**Background**

Laboratories and packaging lines that align optical fibres or probe photonic chips need a small motorized translation stage. Several stand around one chip, so room is short. An existing servo controller drives them.

**Goals**
- Travel at least 5 mm between limit switches, with a reference signal near the middle.
- Move at 0.8 mm/s or faster, with encoder counts of 10 nm or finer.
- Push and pull 8 N at the load face without backlash, and hold that load with the power off.
- Carry 25 N pressing toward the base, centred up to 15 mm from the beam opening's axis.
- Keep a beam opening of at least 8 mm clear, moving with the load over the full 5 mm.
- Let two stages bolt together crosswise without an adapter.

**Constraints**
- Body within 70 x 75 x 22 mm, cable entry included. At most 300 g with cable and plug.
- Mounting from below: M4 screws 25 mm apart, entering 4 to 7 mm, or M2 screws on 25 x 20 mm. From above: M3 screws into threads 25 mm apart. Loads also use M3.
- The controller supplies up to 12 V of either polarity and 5 V, and reads RS-422 encoder signals over up to 10 m. A broken limit wire must read as a limit.
- At least 400 mm of free cable, ending in a 15-pin D-sub plug to IEC 60807-3 with 4-40 locking screws.
- Laboratory or clean-room air, wiped with isopropanol. Full accuracy at 20 to 25 °C, movement from 0 to 50 °C. Drive dust must stay off the optics.
- 600 a year. This is a premium product: accuracy and size come before cost.
- The maker is a small precision machine shop. It cannot grind hardened guideways, and no part may need fitting by hand.

---

## What the loads ask

I count x from the cable end, y from the motor side, and z from the load face toward the mounting face.

- **Pitch:** 25 N acts 15 mm off centre, and the ball cages lag the carriage by 1.5 mm at a limit. The 8 N push acts 9 mm from the guides' plane. 25 × 16.5 + 8 × 9 = 485 N mm, or 0.48 N m.
- **Roll:** the guide lines lie at y = 24.25 and 55.75. A load at y = 61 puts 25 × 36.75 / 31.5 = 29 N on the far guide and lifts the near one with 4 N. The guides must hold both ways.
- **Backlash:** the nut preload must exceed 8 N.

## Fitting a motor into 70 mm

A 13 mm gearmotor with encoder is 35 mm long. The carriage bay takes 34 mm, its end wall 8 mm and the bearing wall 8.5 mm.

| Choice | Option | Result |
|---|---|---|
| Drive layout | Motor in line | 8 + 34 + 8.5 + 35 = 85.5 mm before any coupling; too long |
| | Motor beside the screw, two equal gears | At 27 mm centres each gear is 27 mm across; too tall for 22 mm |
| | **Motor beside the screw, toothed belt** | Body 60 mm long |
| Guide | Milled dovetail | Needs fitting by hand |
| | Parallel leaf springs 30 mm long | Sideways drift 0.6 × 2.5² / 30 = 0.125 mm |
| | **Bought ball guides** | Rated 0.9 N m in pitch and yaw; preloaded by screws |
| Nut | One plain nut | Thread clearance becomes backlash |
| | **Two halves sprung apart** | No thread backlash below the spring force |

## Guides and beam in 20 mm of height

The load face is at z = 0, the raceways fill z = 7 to 11, and the bay floor is at 14.2. The mounting lands end at 20. A centred payload presses each moving raceway, its balls and the fixed raceway onto solid seats.

The carriage is 27 mm long in a 34 mm bay, so hard stops are 7 mm apart. Its 10 mm opening moves over a 15.5 x 10 mm slot in the base. The full circle stays clear through ±2.5 mm.

Two M2 set screws in the far side wall push one fixed raceway inward to preload all the balls. A key then reaches that raceway's screws through three holes in the carriage, at the two hard stops.

## A screw that neither slips nor rattles

- **Lead:** 0.4 mm on a 3 mm screw. At 150 rpm that gives 1 mm/s. One count is 0.4 / (2,048 × 28.44) = 6.9 nm.
- **Holding:** the lead angle is atan(0.4 / (π × 2.74)) = 2.7°. The friction angle is near 10° at a coefficient of 0.15, so the thread locks itself.
- **Preload:** the spring has 0.7 mm wire, a 5.2 mm mean diameter and three working coils. Its rate is 70,000 × 0.7⁴ / (8 × 5.2³ × 3) = 5 N/mm. Pressed from 7.7 to 5 mm it gives 13.4 N.
- **Torque:** the flanks carry 21.4 and 13.4 N. 34.8 × 0.15 / cos 30° × 1.37 + 8 × 0.4 / 2π = 8.8 N mm, against a rated 25.

Two matched 623 bearings in the drive wall take thrust both ways. Their ground faces set the preload once the locknut clamps the inner rings and the retainer the outer ones. The screw's far end is free. The fixed nut sits at the carriage's cable end, where the screw can yield to its own run-out.

## Bolting down, stacking and wiring

The M4 holes have 4.5 mm of thread. A screw entering 7 mm still clears the carriage by 1 mm. An M3x8 screw also passes through each M4 thread from the bay and projects 3.5 mm. At each limit, a scallop in the carriage's end lets one head drop in. The carriage has M3 rows 25 mm apart, so the same screws fix a second stage crosswise.

Hall switches on a board in the bay sense two magnets in the carriage. The two limit switches trip 6 mm apart. A transistor holds each limit line low within the travel, and a pull-up in the plug raises it if a core breaks. The line driver also sits in the plug.

## Making 600 a year

At this number I mill the body pieces. A casting would need its own tool and the same machining of the seats. The milled pieces and sleeve hold about 41 cm³: 110 g in aluminium, but 320 g in steel, over the limit before anything else is added.

| Piece | Material | Process | What it asks of the shape |
|---|---|---|---|
| Base | Aluminium 6061-T6 | Milled from plate, anodised | Round inside corners; both raceway seats in one set-up |
| Carriage | Aluminium 6061-T6 | Milled, anodised | Both shoulders from one zero |
| Drive cover, cable housing | Aluminium 6061-T6 | Milled from bar, anodised | Pockets open toward the joint |
| Motor sleeve | Aluminium 6061-T6 | Turned from tube, anodised | Plain bore, chamfered ends |
| Leadscrew | Stainless 303 | Turned from ground bar | Thread relief, centre hole |
| Nut halves | Bronze CuSn12 | Milled, tapped | Thread square to the seat |
| Preload spring | Stainless 304, spring-hard | Coiled | Closed ends |
| Bearing retainer | Stainless 301 | Laser-cut | Flat |
| Locknut | Brass C360 | Turned from hexagon bar | Narrow nose |
| Pulleys | Aluminium 6061-T6 | Turned, teeth milled | Open end for the cutter |
| Cable bushing | Brass C360 | Turned, knurled, nickel-plated | Thread relief |
| Two boards | FR4 | Etched, reflowed | Parts on one side |

I buy the gearmotor, guides, bearings, belt, magnets, seal, plug, hood, cable and screws.

## Building it without hand fitting

1. Screw the sensor board and fixed raceways into the base, the far raceway loosely.
2. Grease the screw, run both nuts and the spring onto it, and swing this spindle tail first into its bore. Add bearings, locknut and retainer.
3. Fit magnets and moving raceways to the carriage. Lay it in the bay, slide in the cages and add the last end screws.
4. Set the guide preload and tighten the far raceway. Then tighten the fixed nut where it has centred itself.
5. Fit the sleeved motor, pulleys and belt. Slide the motor to tension the belt, then close the cover.
6. Thread and solder the cable, fit housing and bushing, and close the plug.
7. Run in, then measure switches, current and straightness.

## Verdict on the brief

| Target | Verdict |
|---|---|
| 5 mm between limits, reference | Met: 6 mm nominal, 5.4 mm with both switches 0.3 mm early; reference near the middle |
| 0.8 mm/s; 10 nm | Met: 1 mm/s; 6.9 nm a count |
| 8 N without backlash | Met at the nut by calculation: 13.4 N preload; lost motion on reversal, from gearhead and belt, to be tested |
| 8 N held with power off | Met by calculation: 2.7° lead angle |
| 25 N, 15 mm off centre | Pitch moment met: 0.48 of 0.9 N m; roll and deflection to be tested, once the far guide's 29 N is checked against its maker's load rating |
| 8 mm moving opening | Met: 10 mm |
| Crosswise stacking | Met: M3 on 25 mm |
| 70 x 75 x 22 mm | Met: 60 x 67.8 x 20 mm with the bushing |
| 300 g | Estimated at 230 g; to be weighed |
| Mounting and load screws | Met: M4 at 25 mm with 4.5 mm of thread, M2 on 25 x 20 mm, M3 at 25 mm |
| Controller signals, 10 m, broken wire | To be tested |
| 400 mm cable, D-sub plug | Met: about 475 mm free |
| Temperature, wiping, dust | To be tested; the cover encloses the belt, but the bay is not sealed. If nut dust reaches the beam opening, a shield is needed, which isn't in the model yet |
| 600 a year, no guideway grinding or hand fitting | No grinding or hand fitting: met, with bought guides preloaded by screws. 600 a year: not shown until machine and assembly hours are worked out |
| Cost | Not costed |

These weak spots stay open:

- **Guide preload:** it slackens as the stage warms. 17 mm of steel between aluminium gives 17 × 13 × 10⁻⁶ = 0.22 µm/K, or 6.6 µm from 20 to 50 °C. Whether the preload outlasts that must be worked out before release.
- **Position feedback:** the encoder sits on the motor, so it does not see gearhead play, belt stretch or screw error. Each degree of play is 0.4 / 360 mm = 1.1 µm of travel. The buyer must say how much is allowed; a tighter limit needs an encoder on the carriage.
- **Hard stops:** they have no buffer and lie 0.5 mm beyond the limits, so the controller must obey the switches. One that trips 0.3 mm late leaves 0.2 mm; the buyer has yet to confirm that the controller stops within it.
- **Static discharge:** the encoder lines have protection, but the limit and reference lines have none. Suppressor diodes must be added to all three.

design.py (build123d, millimetres) builds the pieces and their assembly, and ends with product, the parts list, where each made piece names the folder of its shop programs. Its other words: bodies: what moves as one, the first standing still; joins: how the copies of a body hold; joints: a tree, each at 0 in the pose drawn; after: joints that move first; stops: copies that meet at the end of a range; couples: gears, screws, belts and cables; cables: drawn only; order: each copy with the way it comes from, and how far; show: about six seconds of the product at work; along: threaded on before the wire is fixed; hosted: borne by the machine named in part_of; part_of: the larger machine; carries: the load of its use; yearly: how many are made in a year; spec: the ratings, loads, sizes and flows of such a product; turn: leaves its place by turning; harnesses: wires and cables with their ends, holds and runs, cut to length.

FILE: design.py
from math import asin, cos, degrees, pi, radians, sin

from build123d import *


# Body: x along the travel, y from the motor side, z from the platform to the mounting lands
LENGTH, WIDTH, HEIGHT = 60, 62, 20
RELIEF, BEVEL, BREAK = 0.5, 3, 0.3
BELLY, MID_Z = HEIGHT - RELIEF, HEIGHT / 2
SLOT_X, SLOT_Y, SLOT_L, APERTURE = 25, 46, 15.5, 10
LAND_W, MOUNT_DX, MOUNT_DY = 9, 25, 20
LANDS = [SLOT_X - MOUNT_DX / 2, SLOT_X + MOUNT_DX / 2]
MOUNT_M4 = [(x, SLOT_Y) for x in LANDS]
MOUNT_M2 = [(x, SLOT_Y + s * MOUNT_DY / 2) for x in LANDS for s in (-1, 1)]
MOUNT_SINK = 2.5
MOUNT_ROOM, MOUNT_GRIP = 6, 4.5  # ISO 4762 M3x8 pass the M4 threads from the bay, to bolt down or stack
END = LANDS[0] - LAND_W / 2
PLATE_X, COVER_X, SIDE_Y = 46, 50.5, 18
HOUSING_W, SEAM = 33, 0.4
NOTCH_Y = HOUSING_W + SEAM
CLEAR = {1.6: 1.8, 2: 2.2}
HEAD_ROOM, HEAD_SINK = {1.6: 3.5, 2: 4.2}, 2.3
PITCH = {1.6: 0.35, 2: 0.4, 3: 0.5, 4: 0.7}
MOUNT_TAP, BOARD_TAP, SMALL_TAP, COVER_TAP, LOAD_TAP, OPEN_TAP = 3.2, 2.8, 4, 5, 4, 6  # thread depths

# Carriage and its bay
TRAVEL, OVERRUN, CARRIAGE_L = 5, 1, 27  # the limits trip halfway through the overrun
WALL_X = END + CARRIAGE_L + TRAVEL + 2 * OVERRUN
MID_X = (END + WALL_X) / 2
PARK_X = MID_X - TRAVEL / 2
APERTURE_SINK = 10.8  # the chamfer stops short of the keel's edge
WING_Z, RIB_Z, KEEL_Z, FLOOR_Z, BAY_R = 6.5, 11.2, 12, 14.2, 2
PLATFORM_Y = [SIDE_Y + RELIEF, WIDTH - RELIEF]
LIMIT = (TRAVEL + OVERRUN) / 2
SCALLOPS = [(s * (MOUNT_DX / 2 + LIMIT), SLOT_Y) for s in (-1, 1)]  # at each limit one lets a mounting screw drop in

# M3 load holes round the aperture; each blind pair takes a second stage crosswise
LOAD_PITCH, LOAD_CLEAR = 10, 3.2
LOAD_HOLES = [(k * LOAD_PITCH, SLOT_Y + s * MOUNT_DX / 2) for s in (-1, 1) for k in (-1, 0, 1)]
OPEN_HOLES = [(s * LOAD_PITCH, SLOT_Y) for s in (-1, 1)]

# Size 1 ball guides: V raceways, 4 x 8.5 a pair, bought matched in width; 0.9 N m in pitch and yaw
PAIR_W, RACE_W, RACE_H, RACE_HOLE, RACE_SINK = 8.5, 3.9, 4, 1.8, 1.7
FIXED_L, FIXED_PITCH, MOVING_L, MOVING_PITCH = 30, 10, 25, 15
BALL_D, BALL_PITCH, BALLS, CAGE_L = 1.5, 2, 10, 20.5
STOPPER_AT, STOPPER_D, STOPPER_T, STOPPER_L, STOPPER_TAP, PORT_D = 2.2, 3.8, 0.8, 2, 2.6, 6.5  # end screws keep each cage on its moving raceway
AXIS_Z, SHOULDER_Y, PRELOAD_GAP = 9, [20, 60], 0.1
SEAT_Z, LEDGE_Z = AXIS_Z - RACE_H / 2, AXIS_Z + RACE_H / 2


def inside(by):
    return [SHOULDER_Y[0] + by, SHOULDER_Y[1] - by]


LEDGE_Y, BALL_Y, KEEL_Y = inside(RACE_W), inside(PAIR_W / 2), inside(PAIR_W)
FIXED_HOLES = [(MID_X + k * FIXED_PITCH, y) for y in inside(RACE_HOLE) for k in (-1, 0, 1)]
MOVING_HOLES = [(s * MOVING_PITCH / 2, y) for y in inside(PAIR_W - RACE_HOLE) for s in (-1, 1)]
KEY_HOLES, KEY_D = [(x - MID_X + s * (TRAVEL / 2 + OVERRUN), y) for (x, y), s in zip(FIXED_HOLES[3:], (1, 1, -1))], 2
PRELOAD_HOLES = [(MID_X + s * FIXED_PITCH / 2, AXIS_Z) for s in (-1, 1)]
PORT = (BALL_Y[1] - STOPPER_AT, AXIS_Z)
BAY = [(SHOULDER_Y[0], SHOULDER_Y[1] + PRELOAD_GAP, LEDGE_Z), (*LEDGE_Y, FLOOR_Z)]

# Gearmotor and sleeve
MOTOR = (9, MID_Z)
MOTOR_D, SLEEVE_D, SLEEVE_X, SLEEVE_L = 13, 16, 8.5, 30.5
SLEEVE_BORE = MOTOR_D + 0.1
MOTOR_L, PILOT_D, SHAFT_D, FLAT, MOTOR_PCD = 35, 6, 2, 0.75, 10
MOTOR_WEB, MOTOR_RECESS, PILOT_SLOT, MOTOR_SLIDE = 1.5, 14, 6.1, 1  # the motor slides in slots to tension the belt
MOTOR_HOLES = [(MOTOR[0], MID_Z + s * MOTOR_PCD / 2) for s in (-1, 1)]

# Belt drive 1:1 with round teeth of 2 mm pitch
BELT_PITCH, BELT_TEETH, BELT_W, BELT_T, BELT_X, BELT_PLAY = 2, 37, 3, 0.6, 52.8, 0.2
TEETH, GROOVE_W, GROOVE_H, HUB_D, HUB_L, LEAD_IN = 10, 1.2, 0.75, 7.8, 2.8, 0.2  # a key passes hub and belt to the motor's screws
TEETH_L, SET_AT = BELT_W + 2 * BELT_PLAY, -(HUB_L + LEAD_IN) / 2
PULLEY_D = TEETH * BELT_PITCH / pi - 0.5
CENTRES = (BELT_TEETH - TEETH) * BELT_PITCH / 2
SLANT = degrees(asin((AXIS_Z - MID_Z) / CENTRES))
AXIS_Y = MOTOR[0] + CENTRES * cos(radians(SLANT))
AXIS = (AXIS_Y, AXIS_Z)

# Leadscrew in a matched pair of 623 bearings, whose faces set the preload once both rings are clamped solid; its lengths count from the collar's face
SCREW_D, LEAD, LOCK_PITCH = 3, 0.4, 0.35
BEARING_D, BEARING_W, RING_BORE, NIP = 10, 4, 8.5, 0.2  # the outer rings stand proud of the wall, so the retainer bears on them alone
STACK, RETAINER_X = 2 * BEARING_W, COVER_X + NIP
BEARING_X = RETAINER_X - STACK
COLLAR_D, COLLAR_L, NECK_D, NECK_L = 5, 11.5, 2.4, 1.2
TIP_AT, LOCK_TO, FLAT_FROM, TAIL_AT = -33.5, BELT_X - BELT_PLAY - BEARING_X, 13.4, 16
TAIL_D, CENTRE_D = SHAFT_D - 0.02, 1.6
CENTRE_L = CENTRE_D * cos(radians(30))
LOCKNUT_AF, LOCKNUT_L, LOCKNUT_FACE, LOCKNUT_NOSE = 5, LOCK_TO - STACK, 4.6, 0.3
RETAINER_L, RETAINER_W, RETAINER_T, RETAINER_PITCH = 20, 14, 1.5, 14
RETAINER_HOLES = [(AXIS_Y + s * RETAINER_PITCH / 2, AXIS_Z) for s in (-1, 1)]

# Nut in two halves, sprung apart with 13 N when their spigots all but meet. The fixed half centres itself in wide holes on the
# carriage's cable end, far from the bearings, where the slender screw yields to its own run-out
NUT_AT, NUT_L, NUT_W, SPIGOT_D, SPIGOT_L = -8.5, 4, 6, 4.3, 2.4
YOKE_L, YOKE_W, YOKE_H, NUT_PITCH, NUT_CLEAR = 3, 12, 4.6, 9, 2
CHANNEL_W, CHANNEL_Z, NEST_R = 6.2, 5.8, 1.2
NEST_Y = [KEEL_Y[0] - NEST_R, AXIS_Y + YOKE_W / 2 + NEST_R]
NUT_HOLES = [(AXIS_Y + s * NUT_PITCH / 2, AXIS_Z) for s in (-1, 1)]
SPRING_D, SPRING_WIRE, SPRING_COILS, SPRING_L, SPRING_FREE = 5.9, 0.7, 3, 5, 7.7

# Drive cover and cable housing
COVER_T = LENGTH - COVER_X
BELT_ROOM, BELT_ROOM_L, BELT_ROOM_H, RETAINER_PLAY, RETAINER_ROOM_H = 9, CENTRES + 2, 8.7, 1, 3.8
COVER_HOLES, COVER_SINK = [(26, 16.7), (49, 4)], 3.5
HOUSING_HOLES, HOUSING_SINK = [(21, 16.9), (30, 16.9)], 4.5
WIRE_ROOM, WIRE_ROOM_R, SKIN = [(10.5, 3), (32, FLOOR_Z + 0.2)], 1.1, 1

# Cable gland
CABLE_D, CABLE_BORE, GLAND = 4.5, 4.6, (END / 2, MID_Z)
KNURL_D, KNURL_L, BUSHING_L, NOSE_D = 7, 3.2, 5.8, 5.8
GLAND_D, GLAND_PITCH, GLAND_L, GLAND_TAP, UNDERCUT_D, UNDERCUT_L = 6, 0.5, 7, 7.8, 5.4, 1
SEAL_L, SEAL_FREE = 2.5, 3  # the bushing squeezes the ring onto the jacket

# Sensor board: an 18 mT Hall switch trips when a magnet's south pole comes within TRIP of it, give or take 0.3
MAGNET_D, MAGNET_L, MAGNET_BORE, MAGNET_X, TRIP = 2, 2, 2.05, [-1.5, 7.5], 1.9
HALL_Y = (KEEL_Y[0] + AXIS_Y - CHANNEL_W / 2) / 2
MAGNETS = [(x, HALL_Y) for x in MAGNET_X]
HALL_X = {"NLIM": MID_X + MAGNET_X[0] - LIMIT - TRIP, "REF": MID_X + MAGNET_X[0] + TRIP, "PLIM": MID_X + MAGNET_X[1] + LIMIT + TRIP}
SENSOR_T, SENSOR_HOLES = 0.8, [(10.5, 27.5), (36, 26.7)]  # the first screw bonds the screen to the base
SENSOR_OUTLINE = [(1.5, 16.5), (7.5, 16.5), (7.5, 24.3), (41.5, 24.3), (41.5, 36.5), (8.5, 36.5), (8.5, 31.2), (1.5, 31.2)]
CABLE_PADS, MOTOR_PADS = (3.05, 17.55), (5.95, 17.55)

# Cores and leads in the order of their pads
CORES = {"MOT_P": "red", "MOT_N": "blue", "ENC_A": "green", "ENC_B": "yellow", "GND": "black", "+5V": "brown",
         "PLIM": "grey", "REF": "violet", "SCREEN": "orange", "NLIM": "white"}
LEADS = list(CORES)[:6]
DRIVER_PADS = ["MOT_N", "MOT_P", "+5V", "NLIM", "PLIM", "REF", "GND", "ENC_A", "ENC_B"]

# Plug, IEC 60807-3 DA-15: x from the flange toward the cable, z from the hood's parting
FLANGE_W, FLANGE_H, FLANGE_T, JACK_PITCH, PIN_PITCH, ROW_PITCH = 39.1, 12.5, 0.8, 33.3, 2.74, 2.84
SHELL_W, SHELL_H, SHELL_L = 27.1, 9.2, 5.9  # once rounded, its mouth is 25.2 x 8.4
REAR_W, REAR_H, REAR_L, INSERT_W, INSERT_H = 27.5, 10, 4.5, 23.4, 7  # rear shell and insulator
HOOD_W, HOOD_H, HOOD_L, HOOD_WALL, HOOD_DRAFT = 26, 15.5, 42, 1, 6
HOOD_ROWS = [(27, HOOD_W, HOOD_H, 1.5), (30, 23, 15.4, 2.7), (33, 19, 15.2, 4.5), (36, 16.2, 15, 6), (39, 14.8, 14.6, 6.7), (HOOD_L, 14.2, 14.2, 7)]
ROOM_L, ROOM_H, THROAT_W, JACK_FLOAT = 22, 5.75, 9, 3.5
EAR_L, EAR_H, EAR_W, LIP_L, LIP_W = 5.7, 11, 37.5, 3.4, 13.5
BOLT_X, BOLT_PITCH, BOLT_Z, BOLT_ROOM = 25.3, 17.2, 4.75, 5.2
PANEL_X, PANEL_L, PANEL_W = 8.3, 4.3, 19.5
BOOT_D, BOOT_END = 5.6, 51
BOOT_X, BOOT_COLLAR, BOOT_SEAT, BOOT_COLLAR_L = 37, 10, 9.2, 4  # the hood squeezes the collar onto the jacket
DRIVER_X, DRIVER_L, DRIVER_W, DRIVER_T = 7.3, 14.2, 22.3, 1.6
PLUG = Pos(-44.7, 51.8, HOOD_H / 2) * Rot(0, 0, 34.3)

SECTION = [(0, RELIEF + BEVEL), (BEVEL, RELIEF), (WIDTH - BEVEL, RELIEF), (WIDTH, RELIEF + BEVEL),
           (WIDTH, BELLY - BEVEL), (WIDTH - BEVEL, BELLY), (BEVEL, BELLY), (0, BELLY - BEVEL)]
UP, DOWN = (Align.CENTER, Align.CENTER, Align.MIN), (Align.CENTER, Align.CENTER, Align.MAX)
RIGHT, LEFT, FRONT, BACK, FLIP = Rot(Y=90), Rot(Y=-90), Rot(X=90), Rot(X=-90), Rot(X=180)
CUT = Mode.SUBTRACT


def window(low, high, radius=0):
    """A rectangle between two corners."""
    with BuildSketch() as sketch:
        with Locations(low):
            Rectangle(high[0] - low[0], high[1] - low[1], align=Align.MIN)
        if radius:
            fillet(sketch.vertices(), radius)
    return sketch.sketch


def tapped(d, depth):
    """A blind thread; its core hole runs two pitches deeper."""
    CounterBoreHole((d - PITCH[d]) / 2, d / 2, depth, depth + 2 * PITCH[d])


def make_base():
    with BuildPart() as base:
        with BuildSketch(Plane.YZ):
            Polygon(*SECTION, align=None)
        extrude(amount=COVER_X)
        chamfer(base.faces().sort_by(Axis.X)[0].edges(), BREAK)
        with BuildSketch(*[Plane.YZ.offset(x) for x in LANDS]):
            Polygon((SIDE_Y, BELLY), (WIDTH - BEVEL, BELLY), (WIDTH - BEVEL - RELIEF, HEIGHT), (SIDE_Y, HEIGHT), align=None)
        extrude(amount=LAND_W / 2, both=True)
        with BuildSketch():  # motor bay and the cable housing's notch
            Rectangle(PLATE_X, SIDE_Y, align=Align.MIN)
            Rectangle(END, NOTCH_Y, align=Align.MIN)
        extrude(amount=HEIGHT, mode=CUT)
        with Locations((END, 0)):  # carriage bay
            Box(WALL_X - END, WIDTH, SEAT_Z, align=Align.MIN, mode=CUT)
        for near, far, z in BAY:
            with BuildSketch():
                add(window((END, near), (WALL_X, far), BAY_R))
                if near < NOTCH_Y:
                    add(window((0, near), (MID_X, NOTCH_Y)))
            extrude(amount=z, mode=CUT)
        with BuildSketch():
            with Locations((SLOT_X, SLOT_Y)):
                SlotOverall(SLOT_L, APERTURE)
        extrude(amount=HEIGHT, mode=CUT)
        with Locations(*[Pos(x, y, FLOOR_Z) * FLIP for x, y in MOUNT_M4]):  # ISO metric M4 on the 25 mm grid: screws enter 7.5 at most
            CounterBoreHole(2, MOUNT_ROOM / 2, HEIGHT - MOUNT_GRIP - FLOOR_Z)
        with Locations(Plane.XY.offset(HEIGHT)), Locations(*MOUNT_M2):  # ISO metric M2
            CounterSinkHole(1, MOUNT_SINK / 2, MOUNT_TAP, 90)
            tapped(2, MOUNT_TAP)
        for holes, z, depth in ((FIXED_HOLES, LEDGE_Z, SMALL_TAP), (SENSOR_HOLES, FLOOR_Z, BOARD_TAP)):
            with Locations(*[Pos(x, y, z) * FLIP for x, y in holes]):
                tapped(1.6, depth)
        with BuildSketch(Plane.YZ.offset(PLATE_X)):
            for places, width in (([MOTOR], PILOT_SLOT), (MOTOR_HOLES, CLEAR[1.6])):
                with Locations(*places):
                    SlotCenterToCenter(MOTOR_SLIDE, width)
        extrude(amount=MOTOR_WEB, mode=CUT)
        with Locations(Plane.YZ.offset(COVER_X)):
            with Locations(AXIS):
                CounterBoreHole(RING_BORE / 2, BEARING_D / 2, COVER_X - BEARING_X, COVER_X - WALL_X)
            with Locations(MOTOR):
                Hole(MOTOR_RECESS / 2, COVER_X - PLATE_X - MOTOR_WEB)
            with Locations(PORT):  # the far cage and its end screw go in here
                Hole(PORT_D / 2, COVER_X - WALL_X + BAY_R)
            with Locations(*RETAINER_HOLES):
                tapped(1.6, SMALL_TAP)
            with Locations(*COVER_HOLES):
                tapped(2, COVER_TAP)
        with Locations(*[Pos(END, y, z) * LEFT for y, z in HOUSING_HOLES]):
            tapped(2, COVER_TAP)
        with Locations(Plane.YZ), Locations(NUT_HOLES[1]):  # the way to the far nut screw
            Hole(HEAD_ROOM[1.6] / 2, END)
        with Locations(Plane.XZ.offset(-WIDTH)), Locations(*PRELOAD_HOLES):
            Hole(1, WIDTH - SHOULDER_Y[1])
    return base.part


def make_carriage():
    with BuildPart() as carriage:
        with BuildSketch(Plane.YZ):
            for (near, far), z in ((PLATFORM_Y, WING_Z), (BALL_Y, SEAT_Z), (KEEL_Y, RIB_Z), ((AXIS_Y, KEEL_Y[1]), KEEL_Z)):
                add(window((near, 0), (far, z)))
        extrude(amount=CARRIAGE_L / 2, both=True)
        chamfer(carriage.faces().sort_by(Axis.Z)[0].edges(), BREAK)
        with BuildSketch(Plane.XY.offset(CHANNEL_Z)):  # the channel keys the floating nut
            with Locations((0, AXIS_Y)):
                Rectangle(CARRIAGE_L, CHANNEL_W)
            add(window((-CARRIAGE_L, NEST_Y[0]), (NUT_AT, NEST_Y[1]), NEST_R))
        extrude(amount=KEEL_Z, mode=CUT)
        with Locations(*[Pos(NUT_AT, y, z) * LEFT for y, z in NUT_HOLES]):
            tapped(1.6, SMALL_TAP)
        with Locations((0, SLOT_Y, KEEL_Z)):
            CounterSinkHole(APERTURE / 2, APERTURE_SINK / 2, counter_sink_angle=90)
        with Locations(*SCALLOPS):
            Hole(MOUNT_ROOM / 2)
        with Locations(*[Pos(x, y) * FLIP for x, y in LOAD_HOLES]):  # ISO metric M3, 0.6 N m at most
            tapped(3, LOAD_TAP)
        with Locations(Plane.XY.offset(KEEL_Z)), Locations(*OPEN_HOLES):
            CounterBoreHole(1.5, LOAD_CLEAR / 2, KEEL_Z - OPEN_TAP)
        with Locations(*KEY_HOLES):  # a key reaches the preloaded raceway's screws at the two stops
            Hole(KEY_D / 2)
        with Locations(*[Pos(x, y) * FLIP for x, y in MOVING_HOLES]):
            CounterBoreHole(CLEAR[2] / 2, HEAD_ROOM[2] / 2, HEAD_SINK)
        with Locations(Plane.XY.offset(RIB_Z)), Locations(*MAGNETS):
            Hole(MAGNET_BORE / 2, MAGNET_L)
    return carriage.part


def make_drive_cover():
    with BuildPart() as cover:
        with BuildSketch():
            Polygon(*SECTION, align=None)
        extrude(amount=COVER_T)
        chamfer(cover.edges().filter_by(Plane.XY), BREAK)
        with BuildSketch(), Locations(Location(MOTOR, SLANT)), Locations((CENTRES / 2, 0)):
            SlotCenterToCenter(BELT_ROOM_L, BELT_ROOM)
        extrude(amount=BELT_ROOM_H, mode=CUT)
        with BuildSketch(), Locations(AXIS):
            SlotOverall(RETAINER_L + RETAINER_PLAY, RETAINER_W + RETAINER_PLAY)
        extrude(amount=RETAINER_ROOM_H, mode=CUT)
        with Locations(Plane.XY.offset(COVER_T)), Locations(*COVER_HOLES):
            CounterBoreHole(CLEAR[2] / 2, HEAD_ROOM[2] / 2, COVER_SINK)
    return cover.part


def make_cable_housing():
    with BuildPart() as housing:
        with BuildSketch(Plane.YZ):
            Polygon(*SECTION, align=None)
            Rectangle(HOUSING_W, HEIGHT, align=Align.MIN, mode=Mode.INTERSECT)
        extrude(amount=END)
        chamfer(housing.faces().sort_by(Axis.X)[0].edges(), BREAK)
        with BuildSketch(Plane.YZ.offset(SKIN)):
            add(window(*WIRE_ROOM, WIRE_ROOM_R))
        extrude(amount=END, mode=CUT)
        with Locations(*[Pos(0, y, z) * LEFT for y, z in HOUSING_HOLES]):
            CounterSinkHole(CLEAR[2] / 2, HOUSING_SINK / 2, counter_sink_angle=90)
        with Locations(Plane.XZ), Locations(GLAND):  # M6 x 0.5, the seal's seat, the cable's way
            Hole(GLAND_D / 2, GLAND_TAP)
            CounterBoreHole(CABLE_BORE / 2, (GLAND_D - GLAND_PITCH) / 2, GLAND_L + SEAL_L, WIRE_ROOM[0][0] + 1)
    return housing.part


def make_motor_sleeve():
    with BuildPart() as sleeve:
        Cylinder(SLEEVE_D / 2, SLEEVE_L, align=UP)
        chamfer(sleeve.edges().filter_by(GeomType.CIRCLE), BREAK)
        Hole(SLEEVE_BORE / 2)
    return sleeve.part


def make_leadscrew():
    with BuildPart() as screw:
        for d, start, end in ((SCREW_D, TIP_AT, -COLLAR_L - NECK_L), (NECK_D, TIP_AT, LOCK_TO), (COLLAR_D, -COLLAR_L, 0),
                              (SCREW_D, 0, LOCK_TO), (TAIL_D, LOCK_TO, TAIL_AT)):
            with Locations((0, 0, start)):
                Cylinder(d / 2, end - start, align=UP)
        chamfer(screw.faces().sort_by(Axis.Z)[0].edges() + screw.faces().sort_by(Axis.Z)[-1].edges(), BREAK)
        with Locations((0, 0, TIP_AT)):
            Cone(CENTRE_D / 2, 0, CENTRE_L, align=UP, mode=CUT)
        with Locations((FLAT, 0, FLAT_FROM)):
            Box(SHAFT_D, SHAFT_D, TAIL_AT, align=(Align.MIN, Align.CENTER, Align.MIN), mode=CUT)
    return screw.part


def nut_half(height, width, length):
    with BuildPart() as nut:
        Box(height, width, length, align=DOWN)
        Cylinder(SPIGOT_D / 2, SPIGOT_L, align=UP)
        Hole(SCREW_D / 2)
    return nut.part


def make_fixed_nut():
    with BuildPart() as nut:
        add(nut_half(YOKE_H, YOKE_W, YOKE_L))
        with GridLocations(0, NUT_PITCH, 1, 2):
            Hole(NUT_CLEAR / 2)
    return nut.part


def make_floating_nut():
    return nut_half(NUT_W, NUT_W, NUT_L)


def ring(outer, bore, length):
    with BuildPart() as part:
        Cylinder(outer / 2, length, align=UP)
        Hole(bore / 2)
    return part.part


def make_preload_spring():
    return ring(SPRING_D, SPRING_D - 2 * SPRING_WIRE, SPRING_L)


def make_bearing_retainer():
    with BuildPart() as retainer:
        with BuildSketch():
            SlotOverall(RETAINER_L, RETAINER_W)
        extrude(amount=RETAINER_T)
        Hole(RING_BORE / 2)
        with GridLocations(RETAINER_PITCH, 0, 2, 1):
            Hole(CLEAR[1.6] / 2)
    return retainer.part


def make_locknut():
    with BuildPart() as nut:
        with BuildSketch(Plane.XY.offset(LOCKNUT_NOSE)):
            RegularPolygon(LOCKNUT_AF / 2, 6, major_radius=False)
        extrude(amount=LOCKNUT_L - LOCKNUT_NOSE)
        Cylinder(LOCKNUT_FACE / 2, LOCKNUT_NOSE, align=UP)  # the nose bears on the inner ring only
        Hole(SCREW_D / 2)
    return nut.part


def make_pulley():
    """The hub is the flange: the two pulleys face opposite ways and keep the belt between them."""
    with BuildPart() as pulley:
        with BuildSketch():
            Circle(PULLEY_D / 2)
            with PolarLocations(PULLEY_D / 2, TEETH):
                SlotOverall(2 * GROOVE_H, GROOVE_W, mode=CUT)
        extrude(amount=TEETH_L)
        with Locations((0, 0, -LEAD_IN)):
            Cone(HUB_D / 2, PULLEY_D / 2, LEAD_IN, align=UP)
            Cylinder(HUB_D / 2, HUB_L - LEAD_IN, align=DOWN)
        Hole(SHAFT_D / 2)
        with Locations(Pos(0, 0, SET_AT) * RIGHT):
            Cylinder(0.8, HUB_D, align=UP, mode=CUT)
    return pulley.part


def make_cable_bushing():
    with BuildPart() as bushing:
        with Locations((0, 0, -UNDERCUT_L)):
            Cylinder(GLAND_D / 2, GLAND_L - UNDERCUT_L, align=DOWN)
            Cylinder(UNDERCUT_D / 2, UNDERCUT_L, align=UP)
        Cylinder(KNURL_D / 2, KNURL_L, align=UP)  # diamond knurled, drawn smooth
        with Locations((0, 0, KNURL_L)):
            Cone(KNURL_D / 2, NOSE_D / 2, BUSHING_L - KNURL_L, align=UP)
        Hole(CABLE_BORE / 2)
    return bushing.part


def make_sensor_board():
    """Its parts face the carriage, so its y is the body's -y."""
    with BuildPart() as board:
        with BuildSketch() as outline:
            Polygon(*[(x, -y) for x, y in reversed(SENSOR_OUTLINE)], align=None)
            fillet(outline.vertices(), 1)
            with Locations(*[(x, -y) for x, y in SENSOR_HOLES]):
                Circle(CLEAR[1.6] / 2, mode=CUT)
        extrude(amount=SENSOR_T)
    return board.part


def make_driver_board():
    with BuildPart() as board:
        with BuildSketch():
            add(window((0, -DRIVER_W / 2), (DRIVER_L, DRIVER_W / 2)))
        extrude(amount=DRIVER_T)
    return board.part


# Bought parts

def raceway(length):
    """The ball line is the x axis; the steel lies toward +y."""
    with BuildPart() as race:
        with BuildSketch(Plane.YZ):
            add(window((PAIR_W / 2 - RACE_W, -RACE_H / 2), (PAIR_W / 2, RACE_H / 2)))
            Rectangle(BALL_D, BALL_D, rotation=45, mode=CUT)
        extrude(amount=length / 2, both=True)
    return race.part


def make_fixed_raceway():
    with BuildPart() as race:
        add(raceway(FIXED_L))
        with Locations(Pos(0, PAIR_W / 2 - RACE_HOLE, -RACE_H / 2) * FLIP), GridLocations(FIXED_PITCH, 0, 3, 1):
            CounterBoreHole(CLEAR[1.6] / 2, 1.6, RACE_SINK)
    return race.part


def make_moving_raceway():
    with BuildPart() as race:
        add(raceway(MOVING_L), rotation=(0, 0, 180))
        with Locations((0, RACE_HOLE - PAIR_W / 2)), GridLocations(MOVING_PITCH, 0, 2, 1):
            Hole(1)
        with Locations(*RACE_ENDS):
            tapped(1.6, STOPPER_TAP)
    return race.part


def make_ball_cage():
    with BuildPart() as cage:
        Box(CAGE_L, 0.4, 3.5)
        with GridLocations(BALL_PITCH, 0, BALLS, 1):
            Sphere(BALL_D / 2, rotation=(90, 0, 0))
    return cage.part


def make_end_screw():
    with BuildPart() as screw:
        Cylinder(STOPPER_D / 2, STOPPER_T, align=UP)
        Cylinder(0.8, STOPPER_L, align=DOWN)
        with Locations((0, 0, STOPPER_T)):
            Box(STOPPER_D, 0.4, STOPPER_T, mode=CUT)
    return screw.part


def make_gearmotor():
    with BuildPart() as motor:
        Cylinder(MOTOR_D / 2, MOTOR_L, align=DOWN)
        Cylinder(PILOT_D / 2, 1, align=UP)
        Hole(SHAFT_D / 2 + 0.02, 5)
        with GridLocations(MOTOR_PCD, 0, 2, 1):
            Hole(0.8, 3.5)
    return motor.part


def make_motor_shaft():
    with BuildPart() as shaft:
        with Locations((0, 0, -5)):
            Cylinder(TAIL_D / 2, 15, align=UP)
        with Locations((FLAT, 0, 3)):
            Box(SHAFT_D, SHAFT_D, 7, align=(Align.MIN, Align.CENTER, Align.MIN), mode=CUT)
    return shaft.part


def make_belt():
    with BuildPart() as belt:  # its back, without the teeth
        with BuildSketch(), Locations((CENTRES / 2, 0)):
            SlotCenterToCenter(CENTRES, PULLEY_D + 2 * BELT_T)
            SlotCenterToCenter(CENTRES, PULLEY_D, mode=CUT)
        extrude(amount=BELT_W)
    return belt.part


def make_magnet():
    with BuildPart() as magnet:
        Cylinder(MAGNET_D / 2, MAGNET_L, align=UP)
    return magnet.part


def socket_screw(d, length, key, head_d=0, sunk=False):
    with BuildPart() as screw:
        Cylinder(d / 2, length, align=DOWN)
        if sunk:
            Cone(d / 2, head_d / 2, (head_d - d) / 2, align=DOWN)
        elif head_d:
            Cylinder(head_d / 2, d, align=UP)
        with BuildSketch(screw.faces().sort_by(Axis.Z)[-1]):
            RegularPolygon(key / 2, 6, major_radius=False)
        extrude(amount=-d / 2, mode=CUT)
    return screw.part


def slotted_screw(d, length, waist=0):
    with BuildPart() as screw:
        Cylinder(2.2, 2.2, align=UP)
        fillet(screw.edges().sort_by(Axis.Z)[-1], 1)
        with Locations((0, 0, 1.3)):
            Box(0.7, 5, 1, align=UP, mode=CUT)
        Cylinder(d / 2, length, align=DOWN)
        if waist:
            with Locations((0, 0, -waist)):
                add(ring(d, 2.1, waist), mode=CUT)
    return screw.part


def make_hood_nut():
    with BuildPart() as nut:
        with BuildSketch():
            RegularPolygon(2.5, 6, major_radius=False)
        extrude(amount=2)
        Hole(1.25)
    return nut.part


def make_hood_half():
    with BuildPart() as hood:
        for x, width, height, radius in HOOD_ROWS:
            with BuildSketch(Plane.YZ.offset(x)):
                RectangleRounded(width, height, radius)
        loft()
        extrude(hood.faces().sort_by(Axis.X)[0], amount=HOOD_ROWS[0][0])
        with BuildSketch(Plane.YZ):  # one half, drafted from the parting
            Trapezoid(HOOD_W, HOOD_H, 90 - HOOD_DRAFT, align=UP[1:])
        extrude(amount=HOOD_L, mode=Mode.INTERSECT)
        with BuildSketch(Plane.XZ) as ear:
            add(window((0, 0), (EAR_L, EAR_H / 2)))
            chamfer(ear.vertices().group_by(Axis.X)[-1].sort_by(Axis.Y)[-1], 1.7)
        extrude(amount=EAR_W / 2, both=True)
        with BuildSketch(Plane.XY.offset(HOOD_H / 2)) as lip:  # hooks over the plug's flange
            add(window((-LIP_L, -LIP_W / 2), (0, LIP_W / 2)))
            fillet(lip.vertices().group_by(Axis.X)[0], 1)
        extrude(amount=(SHELL_H - HOOD_H) / 2 + 0.2)
        with BuildSketch(Plane.XZ):
            add(window((-FLANGE_T, 0), (0, FLANGE_H / 2)))
            add(window((0, 0), (1, EAR_H / 2)))
        extrude(amount=SHELL_W / 2 + 1, both=True, mode=CUT)
        with BuildSketch(Plane.YZ):  # rooms for rear shell, board and cores
            RectangleRounded(REAR_W + 0.4, REAR_H + 0.4, 3.7)
        extrude(amount=REAR_L + 0.2, mode=CUT)
        with BuildSketch(Plane.YZ):
            Trapezoid(HOOD_W - 2 * HOOD_WALL, ROOM_H, 90 - HOOD_DRAFT, align=UP[1:])
        extrude(amount=ROOM_L, mode=CUT)
        Box(BOOT_X - 2, THROAT_W, ROOM_H, align=(Align.MIN, *UP[1:]), mode=CUT)
        with Locations(Plane.YZ.offset(BOOT_X)):
            Cylinder(BOOT_SEAT / 2, BOOT_COLLAR_L, align=UP, mode=CUT)
            Hole(BOOT_D / 2)
        with Locations(Plane.YZ), GridLocations(JACK_PITCH, 0, 2, 1):  # the locking screws slide back behind the flange
            Hole(1.15)
            Hole(1.5, JACK_FLOAT)
        with BuildSketch(Plane.XY.offset(BOLT_Z)), Locations((BOLT_X, 0)), PolarLocations(BOLT_PITCH / 2, 2, 90):
            RegularPolygon(BOLT_ROOM / 2, 6, major_radius=False)
            Rectangle(BOLT_ROOM, BOLT_ROOM, align=(Align.MIN, Align.CENTER))
        extrude(amount=HOOD_H, mode=CUT)
        with Locations((BOLT_X, 0)), GridLocations(0, BOLT_PITCH, 1, 2):
            Hole(1.35)
        with Locations((PANEL_X, 0, HOOD_H / 2)):
            Box(PANEL_L, PANEL_W, 0.3, align=DOWN, mode=CUT)
    return hood.part


def make_plug():
    with BuildSketch() as dee:
        Trapezoid(SHELL_W, SHELL_H, 80)
        fillet(dee.vertices(), 2.8)
    with BuildPart() as plug:
        with BuildSketch(Plane.YZ):
            RectangleRounded(FLANGE_W, FLANGE_H, 1)
            with GridLocations(JACK_PITCH, 0, 2, 1):
                Circle(1.5, mode=CUT)
        extrude(amount=-FLANGE_T)
        with BuildSketch(Plane.YZ.offset(-FLANGE_T)):
            add(dee.sketch)
            offset(amount=-0.4, mode=CUT)
        extrude(amount=-SHELL_L)
        for width, height, radius, reach in ((REAR_W, REAR_H, 3.5, REAR_L), (INSERT_W, INSERT_H, 2.5, DRIVER_X)):
            with BuildSketch(Plane.YZ):
                RectangleRounded(width, height, radius)
            extrude(amount=reach)
        for d, reach in ((1, -SHELL_L), (ROW_PITCH - DRIVER_T, DRIVER_X + 3.5)):  # pins, solder cups
            with BuildSketch(Plane.YZ):
                for count, side in ((8, -1), (7, 1)):
                    with Locations((0, side * ROW_PITCH / 2)), GridLocations(PIN_PITCH, 0, count, 1):
                        Circle(d / 2)
            extrude(amount=reach)
    return plug.part


def make_bend_relief():
    with BuildPart() as boot:
        Cylinder(BOOT_COLLAR / 2, BOOT_COLLAR_L, align=UP)
        Cylinder(BOOT_D / 2, BOOT_END - BOOT_X, align=UP)
        Hole(CABLE_D / 2 - 0.05)
    return boot.part

GUIDES = [Pos(0, y, AXIS_Z) * Rot(Z=turn) for y, turn in zip(BALL_Y, (180, 0))]
RACE_ENDS = [Pos(s * MOVING_L / 2, -STOPPER_AT) * way for s, way in ((-1, LEFT), (1, RIGHT))]
BEARINGS = [Pos(x, *AXIS) * RIGHT for x in (BEARING_X, RETAINER_X - BEARING_W)]
PULLEYS = [Pos(BELT_X - BELT_PLAY, *MOTOR) * RIGHT, Pos(BELT_X + BELT_W + BELT_PLAY, *AXIS) * RIGHT * FLIP]
BOLTS = [PLUG * side * Pos(BOLT_X, BOLT_PITCH / 2) for side in (Pos(), FLIP)]

if __name__ == "__main__":
    m16 = {length: socket_screw(1.6, length, 1.5, 3) for length in (3, 4, 5, 6)}
    assembly = Compound(children=[
        Pos() * make_base(),  # Base-1
        Pos(PARK_X, 0) * make_carriage(),  # Carriage-1
        Location(Plane.YZ.offset(COVER_X)) * make_drive_cover(),  # Drive cover-1
        Pos() * make_cable_housing(),  # Cable housing-1
        Pos(SLEEVE_X, *MOTOR) * RIGHT * make_motor_sleeve(),  # Motor sleeve-1
        Pos(PLATE_X, *MOTOR) * RIGHT * make_gearmotor(),  # Gearmotor-1
        Pos(PLATE_X, *MOTOR) * RIGHT * make_motor_shaft(),  # Motor shaft-1
        Pos(BEARING_X, *AXIS) * RIGHT * make_leadscrew(),  # Leadscrew-1
        *[place * ring(5.2, SCREW_D, BEARING_W) for place in BEARINGS],  # Bearing inner ring
        *[place * ring(BEARING_D, 5.6, BEARING_W) for place in BEARINGS],  # Bearing outer ring
        Location(Plane.YZ.offset(RETAINER_X)) * Pos(*AXIS) * make_bearing_retainer(),  # Bearing retainer-1
        Pos(RETAINER_X, *AXIS) * RIGHT * make_locknut(),  # Locknut-1
        *[place * make_pulley() for place in PULLEYS],  # Pulley
        *[place * Pos(FLAT + 3, 0, SET_AT) * RIGHT * socket_screw(1.6, 3, 0.7) for place in PULLEYS],  # Pulley set screw
        Location(Plane.YZ.offset(BELT_X)) * Location(MOTOR, SLANT) * make_belt(),  # Toothed belt-1
        Pos(PARK_X + NUT_AT, *AXIS) * RIGHT * make_fixed_nut(),  # Fixed nut-1
        Pos(PARK_X + NUT_AT, *AXIS) * RIGHT * make_preload_spring(),  # Preload spring-1
        Pos(PARK_X + NUT_AT + SPRING_L, *AXIS) * LEFT * make_floating_nut(),  # Floating nut-1
        *[Pos(MID_X, 0) * place * make_fixed_raceway() for place in GUIDES],  # Fixed raceway
        *[Pos(PARK_X, 0) * place * make_moving_raceway() for place in GUIDES],  # Moving raceway
        *[Pos((MID_X + PARK_X) / 2, 0) * place * make_ball_cage() for place in GUIDES],  # Ball cage
        *[Pos(PARK_X, 0) * place * end * make_end_screw() for end in RACE_ENDS for place in GUIDES],  # End screw
        *[Pos(x, y, SEAT_Z + RACE_SINK) * FLIP * m16[5] for x, y in FIXED_HOLES],  # Raceway screw
        *[Pos(PARK_X + x, y, HEAD_SINK) * FLIP * socket_screw(2, 8, 1.5, 3.8) for x, y in MOVING_HOLES],  # Carriage screw
        *[Pos(PARK_X + NUT_AT - YOKE_L, y, z) * LEFT * m16[6] for y, z in NUT_HOLES],  # Nut screw
        *[Pos(x, WIDTH, z) * BACK * socket_screw(2, 2, 0.9) for x, z in PRELOAD_HOLES],  # Preload screw
        *[Pos(PLATE_X + MOTOR_WEB, y, z) * RIGHT * m16[4] for y, z in MOTOR_HOLES],  # Motor screw
        *[Pos(RETAINER_X + RETAINER_T, y, z) * RIGHT * m16[5] for y, z in RETAINER_HOLES],  # Retainer screw
        *[Pos(x, y, FLOOR_Z - SENSOR_T) * FLIP * m16[3] for x, y in SENSOR_HOLES],  # Board screw
        *[Pos(LENGTH - COVER_SINK, y, z) * RIGHT * socket_screw(2, 10, 1.5, 3.8) for y, z in COVER_HOLES],  # Cover screw
        *[Pos(0, y, z) * LEFT * socket_screw(2, 12, 1.3, HOUSING_SINK, sunk=True) for y, z in HOUSING_HOLES],  # Housing screw
        *[Pos(PARK_X + x, y, RIB_Z - MAGNET_L) * make_magnet() for x, y in MAGNETS],  # Magnet
        Pos(0, 0, FLOOR_Z) * FLIP * make_sensor_board(),  # Sensor board-1
        Pos(GLAND[0], 0, MID_Z) * FRONT * make_cable_bushing(),  # Cable bushing-1
        Pos(GLAND[0], GLAND_L + (SEAL_L + SEAL_FREE) / 2, MID_Z) * FRONT * ring(GLAND_D - GLAND_PITCH, CABLE_D - 0.1, SEAL_FREE),  # Gland seal-1
        PLUG * make_plug(),  # Plug-1
        PLUG * FLIP * Pos(DRIVER_X, 0, -DRIVER_T / 2) * make_driver_board(),  # Driver board-1
        *[PLUG * side * make_hood_half() for side in (FLIP, Pos())],  # Hood half
        *[place * Pos(0, 0, BOLT_Z) * slotted_screw(2.5, 12) for place in BOLTS],  # Hood screw
        *[place * Pos(0, 0, -BOLT_Z) * FLIP * Rot(Z=90) * make_hood_nut() for place in BOLTS],  # Hood nut
        *[PLUG * Pos(EAR_L, s * JACK_PITCH / 2) * RIGHT * slotted_screw(2.85, 10, EAR_L + 0.1) for s in (-1, 1)],  # Locking screw
        PLUG * Pos(BOOT_X, 0) * RIGHT * make_bend_relief(),  # Bend relief-1
    ])


def thread(male, d, pitch, start, end, at=(0, 0)):
    return {"male": male, "d": d, "pitch": pitch, "from": [*at, start], "to": [*at, end]}


def copies(name, count=2):
    return [f"{name}-{k + 1}" for k in range(count)]


def put(names, way, travel=25):
    return {"put": names, "from": way, "travel": travel}


def in_plug(x, y=0, z=0):
    return list((PLUG * Pos(x, y, z)).position)


PX, NX, PY, NY, PZ, NZ = [1, 0, 0], [-1, 0, 0], [0, 1, 0], [0, -1, 0], [0, 0, 1], [0, 0, -1]
REAR = list(PLUG.x_axis.direction)
ALUMINIUM, BRONZE, BLACK = "aluminium 6061-T6", "bronze CuSn12", "#1d1b19 anodised aluminium"
GEARMOTOR = "DC gearmotor 13 mm 12 V 0.6 W, 28.44:1, with 2048-count encoder"
BEARING = {"bought": "BEARING 623", "note": "ZZ, sold as a back-to-back matched pair with 10 N of preload"}
GREASE = "synthetic instrument grease NLGI 2 on the drive thread, both nuts and the raceways"  # 9 N mm drives 10 N at friction 0.15
SWING = 20  # the spindle goes tail first into its bore from the bay, at this slant
SCREWS = {"Pulley set screw": "ISO4026 M1.6x3", "Preload screw": "ISO4026 M2x2", "Raceway screw": "ISO4762 M1.6x5", "Nut screw": "ISO4762 M1.6x6",
          "Motor screw": "ISO4762 M1.6x4", "Retainer screw": "ISO4762 M1.6x5", "Board screw": "ISO4762 M1.6x3", "Carriage screw": "ISO4762 M2x8",
          "Cover screw": "ISO4762 M2x10", "Housing screw": "ISO10642 M2x12"}
AMPS = {"MOT_P": 0.16, "MOT_N": 0.16, "+5V": 0.04, "GND": 0.04}
LOOP = [[5, -19, 9], [14, -52, 4], [48, -84, 2.3], [105, -88, 2.3], [152, -52, 2.3], [162, 5, 2.3], [132, 53, 2.3], [83, 71, 2.3], [55, 77.5, 2.5]]

product = {
    "name": "Motorized micro translation stage",
    "yearly": 600,
    "part_of": "positioning system with a servo controller",
    "pieces": {
        "Base": {"folder": "base", "material": ALUMINIUM, "finish": BLACK},
        "Carriage": {"folder": "carriage", "material": ALUMINIUM, "finish": "#11628f anodised aluminium"},
        "Drive cover": {"folder": "drive_cover", "material": ALUMINIUM, "finish": BLACK},
        "Cable housing": {"folder": "cable_housing", "material": ALUMINIUM, "finish": BLACK, "threads": [
            {"male": False, "d": GLAND_D, "pitch": GLAND_PITCH, "from": [GLAND[0], 0, MID_Z], "to": [GLAND[0], GLAND_TAP, MID_Z]}]},
        "Motor sleeve": {"folder": "motor_sleeve", "material": ALUMINIUM, "finish": BLACK},
        "Leadscrew": {"folder": "leadscrew", "material": "stainless steel 303", "finish": "stainless steel", "threads": [
            thread(True, SCREW_D, LEAD, TIP_AT, -COLLAR_L - NECK_L), thread(True, SCREW_D, LOCK_PITCH, STACK - 0.5, LOCK_TO)]},
        "Fixed nut": {"folder": "fixed_nut", "material": BRONZE, "finish": "bronze", "threads": [thread(False, SCREW_D, LEAD, -YOKE_L, SPIGOT_L)]},
        "Floating nut": {"folder": "floating_nut", "material": BRONZE, "finish": "bronze", "threads": [thread(False, SCREW_D, LEAD, -NUT_L, SPIGOT_L)]},
        "Preload spring": {"folder": "preload_spring", "material": "stainless steel 304", "finish": "stainless steel"},  # spring-hard wire
        "Bearing retainer": {"folder": "bearing_retainer", "material": "stainless spring steel 301", "finish": "stainless steel"},
        "Locknut": {"folder": "locknut", "material": "brass C360", "finish": "brass", "threads": [thread(False, SCREW_D, LOCK_PITCH, 0, LOCKNUT_L)]},
        "Pulley": {"folder": "pulley", "material": ALUMINIUM, "finish": "aluminium"},
        "Cable bushing": {"folder": "cable_bushing", "material": "brass C360", "finish": "nickel", "threads": [thread(True, GLAND_D, GLAND_PITCH, -GLAND_L, -UNDERCUT_L)]},
        "Sensor board": {"folder": "sensor_board", "material": "FR4", "finish": "green plastic"},
        "Driver board": {"folder": "driver_board", "material": "FR4", "finish": "green plastic"},
        "Gearmotor": {"bought": GEARMOTOR, "finish": "#151515 paint", "material": "steel", "grams": 22,
                      "threads": [thread(False, 1.6, 0.35, 0, -3.5, (s * MOTOR_PCD / 2, 0)) for s in (-1, 1)]},
        "Motor shaft": {"bought": GEARMOTOR, "finish": "stainless steel", "material": "steel", "grams": 0.35},
        "Fixed raceway": {"bought": "V raceway size 1, 30 long, matched", "finish": "stainless steel", "material": "stainless steel 440C", "grams": 3},
        "Moving raceway": {"bought": "V raceway size 1, 25 long, matched", "finish": "stainless steel", "material": "stainless steel 440C", "grams": 2.6, "threads": [
            *[thread(False, 2, 0.4, -RACE_H / 2, RACE_H / 2, (s * MOVING_PITCH / 2, RACE_HOLE - PAIR_W / 2)) for s in (-1, 1)],
            *[{"male": False, "d": 1.6, "pitch": 0.35, "from": list(end.position), "to": list((end * Pos(Z=-STOPPER_TAP)).position)} for end in RACE_ENDS]]},
        "Ball cage": {"bought": "ball cage size 1, ten balls of 1.5", "finish": "stainless steel", "material": "stainless steel 440C", "grams": 0.3},
        "End screw": {"bought": "raceway end screw size 1, M1.6", "finish": "stainless steel", "material": "stainless steel", "threads": [thread(True, 1.6, 0.35, 0, -STOPPER_L)]},
        "Bearing inner ring": BEARING,
        "Bearing outer ring": BEARING,
        "Toothed belt": {"bought": f"toothed belt, 2 mm pitch, {BELT_TEETH} teeth, 3 wide", "finish": "black rubber", "material": "rubber PU", "grams": 0.3},
        "Magnet": {"bought": "MAGNET 2x2"},
        **{name: {"bought": size, "finish": "stainless steel"} for name, size in SCREWS.items()},
        "Gland seal": {"bought": "cable gland sealing ring for 4.5 mm cable", "finish": "black rubber", "material": "rubber NBR", "grams": 0.1},
        "Plug": {"bought": "D-sub 15 plug, solder cups", "finish": "nickel", "material": "steel", "grams": 8},
        "Hood half": {"bought": "D-sub 15 die-cast hood, straight outlet", "finish": "nickel", "material": "zinc", "grams": 22},
        "Hood screw": {"bought": "slotted fillister screw M2.5x12", "finish": "zinc steel", "material": "steel", "threads": [thread(True, 2.5, 0.45, 0, -12)]},
        "Hood nut": {"bought": "ISO4032 M2.5"},
        "Locking screw": {"bought": "D-sub captive locking screw 4-40", "finish": "zinc steel", "material": "steel",
                          "threads": [thread(True, 2.85, 0.635, -EAR_L - 0.1, -10)], "hosted": True},  # it goes into the controller's socket
        "Bend relief": {"bought": "bend relief grommet for 4.5 mm cable", "finish": "black rubber", "material": "rubber CR", "grams": 0.5},
    },
    "bodies": {
        "frame": ["Base-1"],
        "motor": ["Motor shaft-1", "Pulley-1", "Pulley set screw-1"],
        "screw": ["Leadscrew-1", "Locknut-1", "Pulley-2", "Pulley set screw-2", *copies("Bearing inner ring")],
        # the floating nut slides in its channel, and the cages roll at half speed
        "carriage": ["Carriage-1", "Fixed nut-1", "Floating nut-1", "Preload spring-1", *copies("Moving raceway"), *copies("Ball cage"),
                     *copies("End screw", 4), *copies("Carriage screw", 4), *copies("Nut screw"), *copies("Magnet")],
    },
    "joins": [["Motor sleeve-1", "Gearmotor-1", "glue"], ["Driver board-1", "Plug-1", "solder"],
              *[[magnet, "Carriage-1", "glue"] for magnet in copies("Magnet")],
              # medium threadlocker, which a tool undoes
              ["Locknut-1", "Leadscrew-1", "glue"], *[[screw, "Base-1", "glue"] for screw in copies("Preload screw") + copies("Retainer screw")],
              *[[screw, "Gearmotor-1", "glue"] for screw in copies("Motor screw")], *[[screw, "Carriage-1", "glue"] for screw in copies("Nut screw")],
              *[[*pair, "glue"] for pair in zip(copies("Pulley set screw"), copies("Pulley"))]],
    "joints": [
        {"name": "motor", "type": "hinge", "on": "frame", "moves": "motor", "at": [PLATE_X, *MOTOR], "axis": NX,
         "range": [-OVERRUN * 360 / LEAD, (TRAVEL + OVERRUN) * 360 / LEAD]},
        {"name": "screw", "type": "hinge", "on": "frame", "moves": "screw", "at": [BEARING_X, *AXIS], "axis": NX},
        {"name": "travel", "type": "slide", "on": "frame", "moves": "carriage", "at": [PARK_X, *AXIS], "axis": PX, "range": [-OVERRUN, TRAVEL + OVERRUN]},
    ],
    "stops": [{"joint": "travel", "at": at, "between": ["Carriage-1", "Base-1"]} for at in (-OVERRUN, TRAVEL + OVERRUN)],
    "couples": [{"follows": "screw", "drive": "motor", "between": ["Pulley-2", "Pulley-1"], "belt": "Toothed belt-1"},
                *[{"follows": "travel", "drive": "screw", "ratio": LEAD / 360, "between": [nut, "Leadscrew-1"]} for nut in ("Fixed nut-1", "Floating nut-1")]],
    "order": [
        {"put": ["Base-1"]},
        put(["Sensor board-1"], NZ), put(copies("Board screw"), NZ),
        put(copies("Fixed raceway"), NZ), put(copies("Raceway screw", 6), NZ),
        # on the bench the greased nuts are run together until their spigots meet, and eased half a turn to line up their flats
        {"group": "spindle", "grease": GREASE,
         "steps": [{"put": ["Leadscrew-1"]}, put(["Floating nut-1"], NX), put(["Preload spring-1"], NX), put(["Fixed nut-1"], NX)]},
        {**put(["@spindle"], [-cos(radians(SWING)), 0, -sin(radians(SWING))], 45), "turn": {"at": [BEARING_X, *AXIS], "axis": NY, "angle": SWING}},
        put(["Bearing inner ring-1", "Bearing outer ring-1"], PX), put(["Bearing inner ring-2", "Bearing outer ring-2"], PX),
        put(["Locknut-1"], PX), put(["Bearing retainer-1"], PX), put(copies("Retainer screw"), PX),  # locknut 0.15 N m, screws 0.08 N m
        {"group": "carriage", "steps": [{"put": ["Carriage-1"]}, put(copies("Magnet"), PZ), put(copies("Moving raceway"), PZ),
                                        put(copies("Carriage screw", 4), NZ), put(["End screw-1"], PX), put(["End screw-2"], NX)]},
        # the carriage lies on shims while the greased cages slide in from the ends
        put(["@carriage"], NZ), put(["Ball cage-1"], NX, 40), put(["Ball cage-2"], PX, 50), put(["End screw-3"], NX), put(["End screw-4"], PX),
        # the far raceway's screws are tightened once the preload is set, and then the nut's, where it has centred itself
        put(copies("Preload screw"), PY), put(copies("Nut screw"), NX),
        {"group": "gearmotor", "steps": [{"put": ["Gearmotor-1", "Motor shaft-1"]}, put(["Motor sleeve-1"], NX, 35)]},
        put(["@gearmotor"], NX, 60), put(copies("Motor screw"), PX),
        {"group": "pulley", "steps": [{"put": ["Pulley-1"]}, put(["Pulley set screw-1"], NZ)]},
        # once the belt is on, both set screws are tightened, and the motor is slid outward and screwed fast
        put(["@pulley"], PX), put(["Toothed belt-1"], PX), put(["Pulley-2"], PX), put(["Pulley set screw-2"], NZ),
        put(["Drive cover-1"], PX), put(copies("Cover screw"), PX),
        put(["Cable housing-1"], NX), put(copies("Housing screw"), NX), put(["Gland seal-1"], NY), put(["Cable bushing-1"], NY),
        {"group": "insert", "steps": [{"put": ["Plug-1"]}, put(["Driver board-1"], REAR), put(copies("Locking screw"), REAR)]},
        put(["Hood half-1"], PZ), put(["@insert"], PZ), put(["Bend relief-1"], PZ), put(["Hood half-2"], PZ),
        put(["Hood screw-1"], PZ), put(["Hood screw-2"], NZ), put(["Hood nut-1"], NZ), put(["Hood nut-2"], PZ),
    ],
    "harnesses": [
        {"name": "Motor leads", "after": "Drive cover-1",
         "ends": {"motor": {"on": "Gearmotor-1", "by": "lead", "at": [PLATE_X - MOTOR_L, MOTOR[0] + 3, MID_Z - 2], "out": NX, "row": PZ, "pitch": 0.7},
                  "board": {"board": "Sensor board-1", "ref": "J2", "out": NZ}},
         "runs": [["motor", 20, [6, 13, 7], [6, 18, 6], "board"]],
         "wires": [[net, f"motor.{pin}", f"board.{pin}", f"AWG32 {CORES[net]} PTFE", AMPS.get(net, 0.01)] for pin, net in enumerate(LEADS, 1)]},
        {"name": "Cable", "after": "Drive cover-1",  # housing, seal, bushing and bend relief are threaded on it first
         "ends": {"stage": {"board": "Sensor board-1", "ref": "J1", "out": NZ},
                  "near": {"by": "strip", "at": [GLAND[0], WIRE_ROOM[0][0], MID_Z], "along": PY},
                  "far": {"by": "strip", "at": in_plug(BOOT_X - 1), "along": REAR},
                  "plug": {"board": "Driver board-1", "ref": "J2", "out": NZ},
                  "shell": {"on": "Plug-1", "by": "solder", "at": in_plug(REAR_L, 0, (REAR_H + INSERT_H) / 4), "out": REAR}},
         "holds": {"gland": {"by": "Gland seal-1", "at": [GLAND[0], GLAND_L + SEAL_L / 2, MID_Z], "along": PY, "after": "Cable bushing-1"},
                   "boot": {"by": "Bend relief-1", "at": in_plug(BOOT_END - 2), "along": REAR, "after": "Hood half-2"},
                   # the marker sleeve's ends: they lie free, and nothing holds them
                   "mark1": {"at": [4.8, 82.5, 7.5], "along": [1, 0.04, -0.06]}, "mark2": {"at": [31.8, 81.6, 5], "along": [1, -0.13, -0.1]}},
         "runs": [["stage", 20, [3, 19, 6], "near"], ["near", 2.2, "gland", 455, *LOOP, "mark2"], {"via": ["mark2", 27.1, "mark1"], "cover": "white shrink"},
                  ["mark1", 9.6, "boot", 13, "far"], ["far", 19, "plug"], ["far", 32, "shell"]],
         # the screen's sleeved drain wire joins the plug's shell to the base
         "cables": [{"kind": "9x0.05 screened cable with drain wire", "d": CABLE_D, "from": "near", "to": "far",
                     "cores": [[net, str(pin), str(pin), colour, AMPS.get(net, 0.01)] for pin, (net, colour) in enumerate(CORES.items(), 1)]}],
         "wires": [[net, f"{strip}.{pin}", end, f"AWG30 {colour}", AMPS.get(net, 0.01)] for pin, (net, colour) in enumerate(CORES.items(), 1)
                   for strip, end in (("near", f"stage.{pin}"), ("far", f"plug.{DRIVER_PADS.index(net) + 1}" if net in DRIVER_PADS else "shell.1"))]},
    ],
    "show": [{"move": {"motor": TRAVEL * 360 / LEAD}, "seconds": 3, "steady": True}, {"move": {"motor": 0}, "seconds": 3, "steady": True}],
    "carries": [{"on": ["Base-1"], "newtons": 30}],
    "spec": {"volts": 12, "watts": 0.6, "range_c": [-20, 65], "rpm": 150, "grease": GREASE, "grams": 300,  # the rated mass; as drawn it is 230 g
             "work": [{"drive": "motor", "by": "motor", "out": "travel", "travel": TRAVEL + 2 * OVERRUN, "newtons": 10, "rated": 25}],
             "loads": [{"on": "Carriage-1", "newtons": 10, "way": PX, "at": [PARK_X, SLOT_Y, 0]},
                       {"on": "Carriage-1", "newtons": 30, "way": PZ, "at": [PARK_X - LOAD_PITCH, SLOT_Y + MOUNT_DX / 2, 0]}],
             "mates": [["Base-1", "M4"], ["Base-1", "M2"], ["Base-1", "holes 25"], ["Carriage-1", "M3"], ["Carriage-1", "holes 25"], ["Plug-1", "D-sub 15"]]},
}
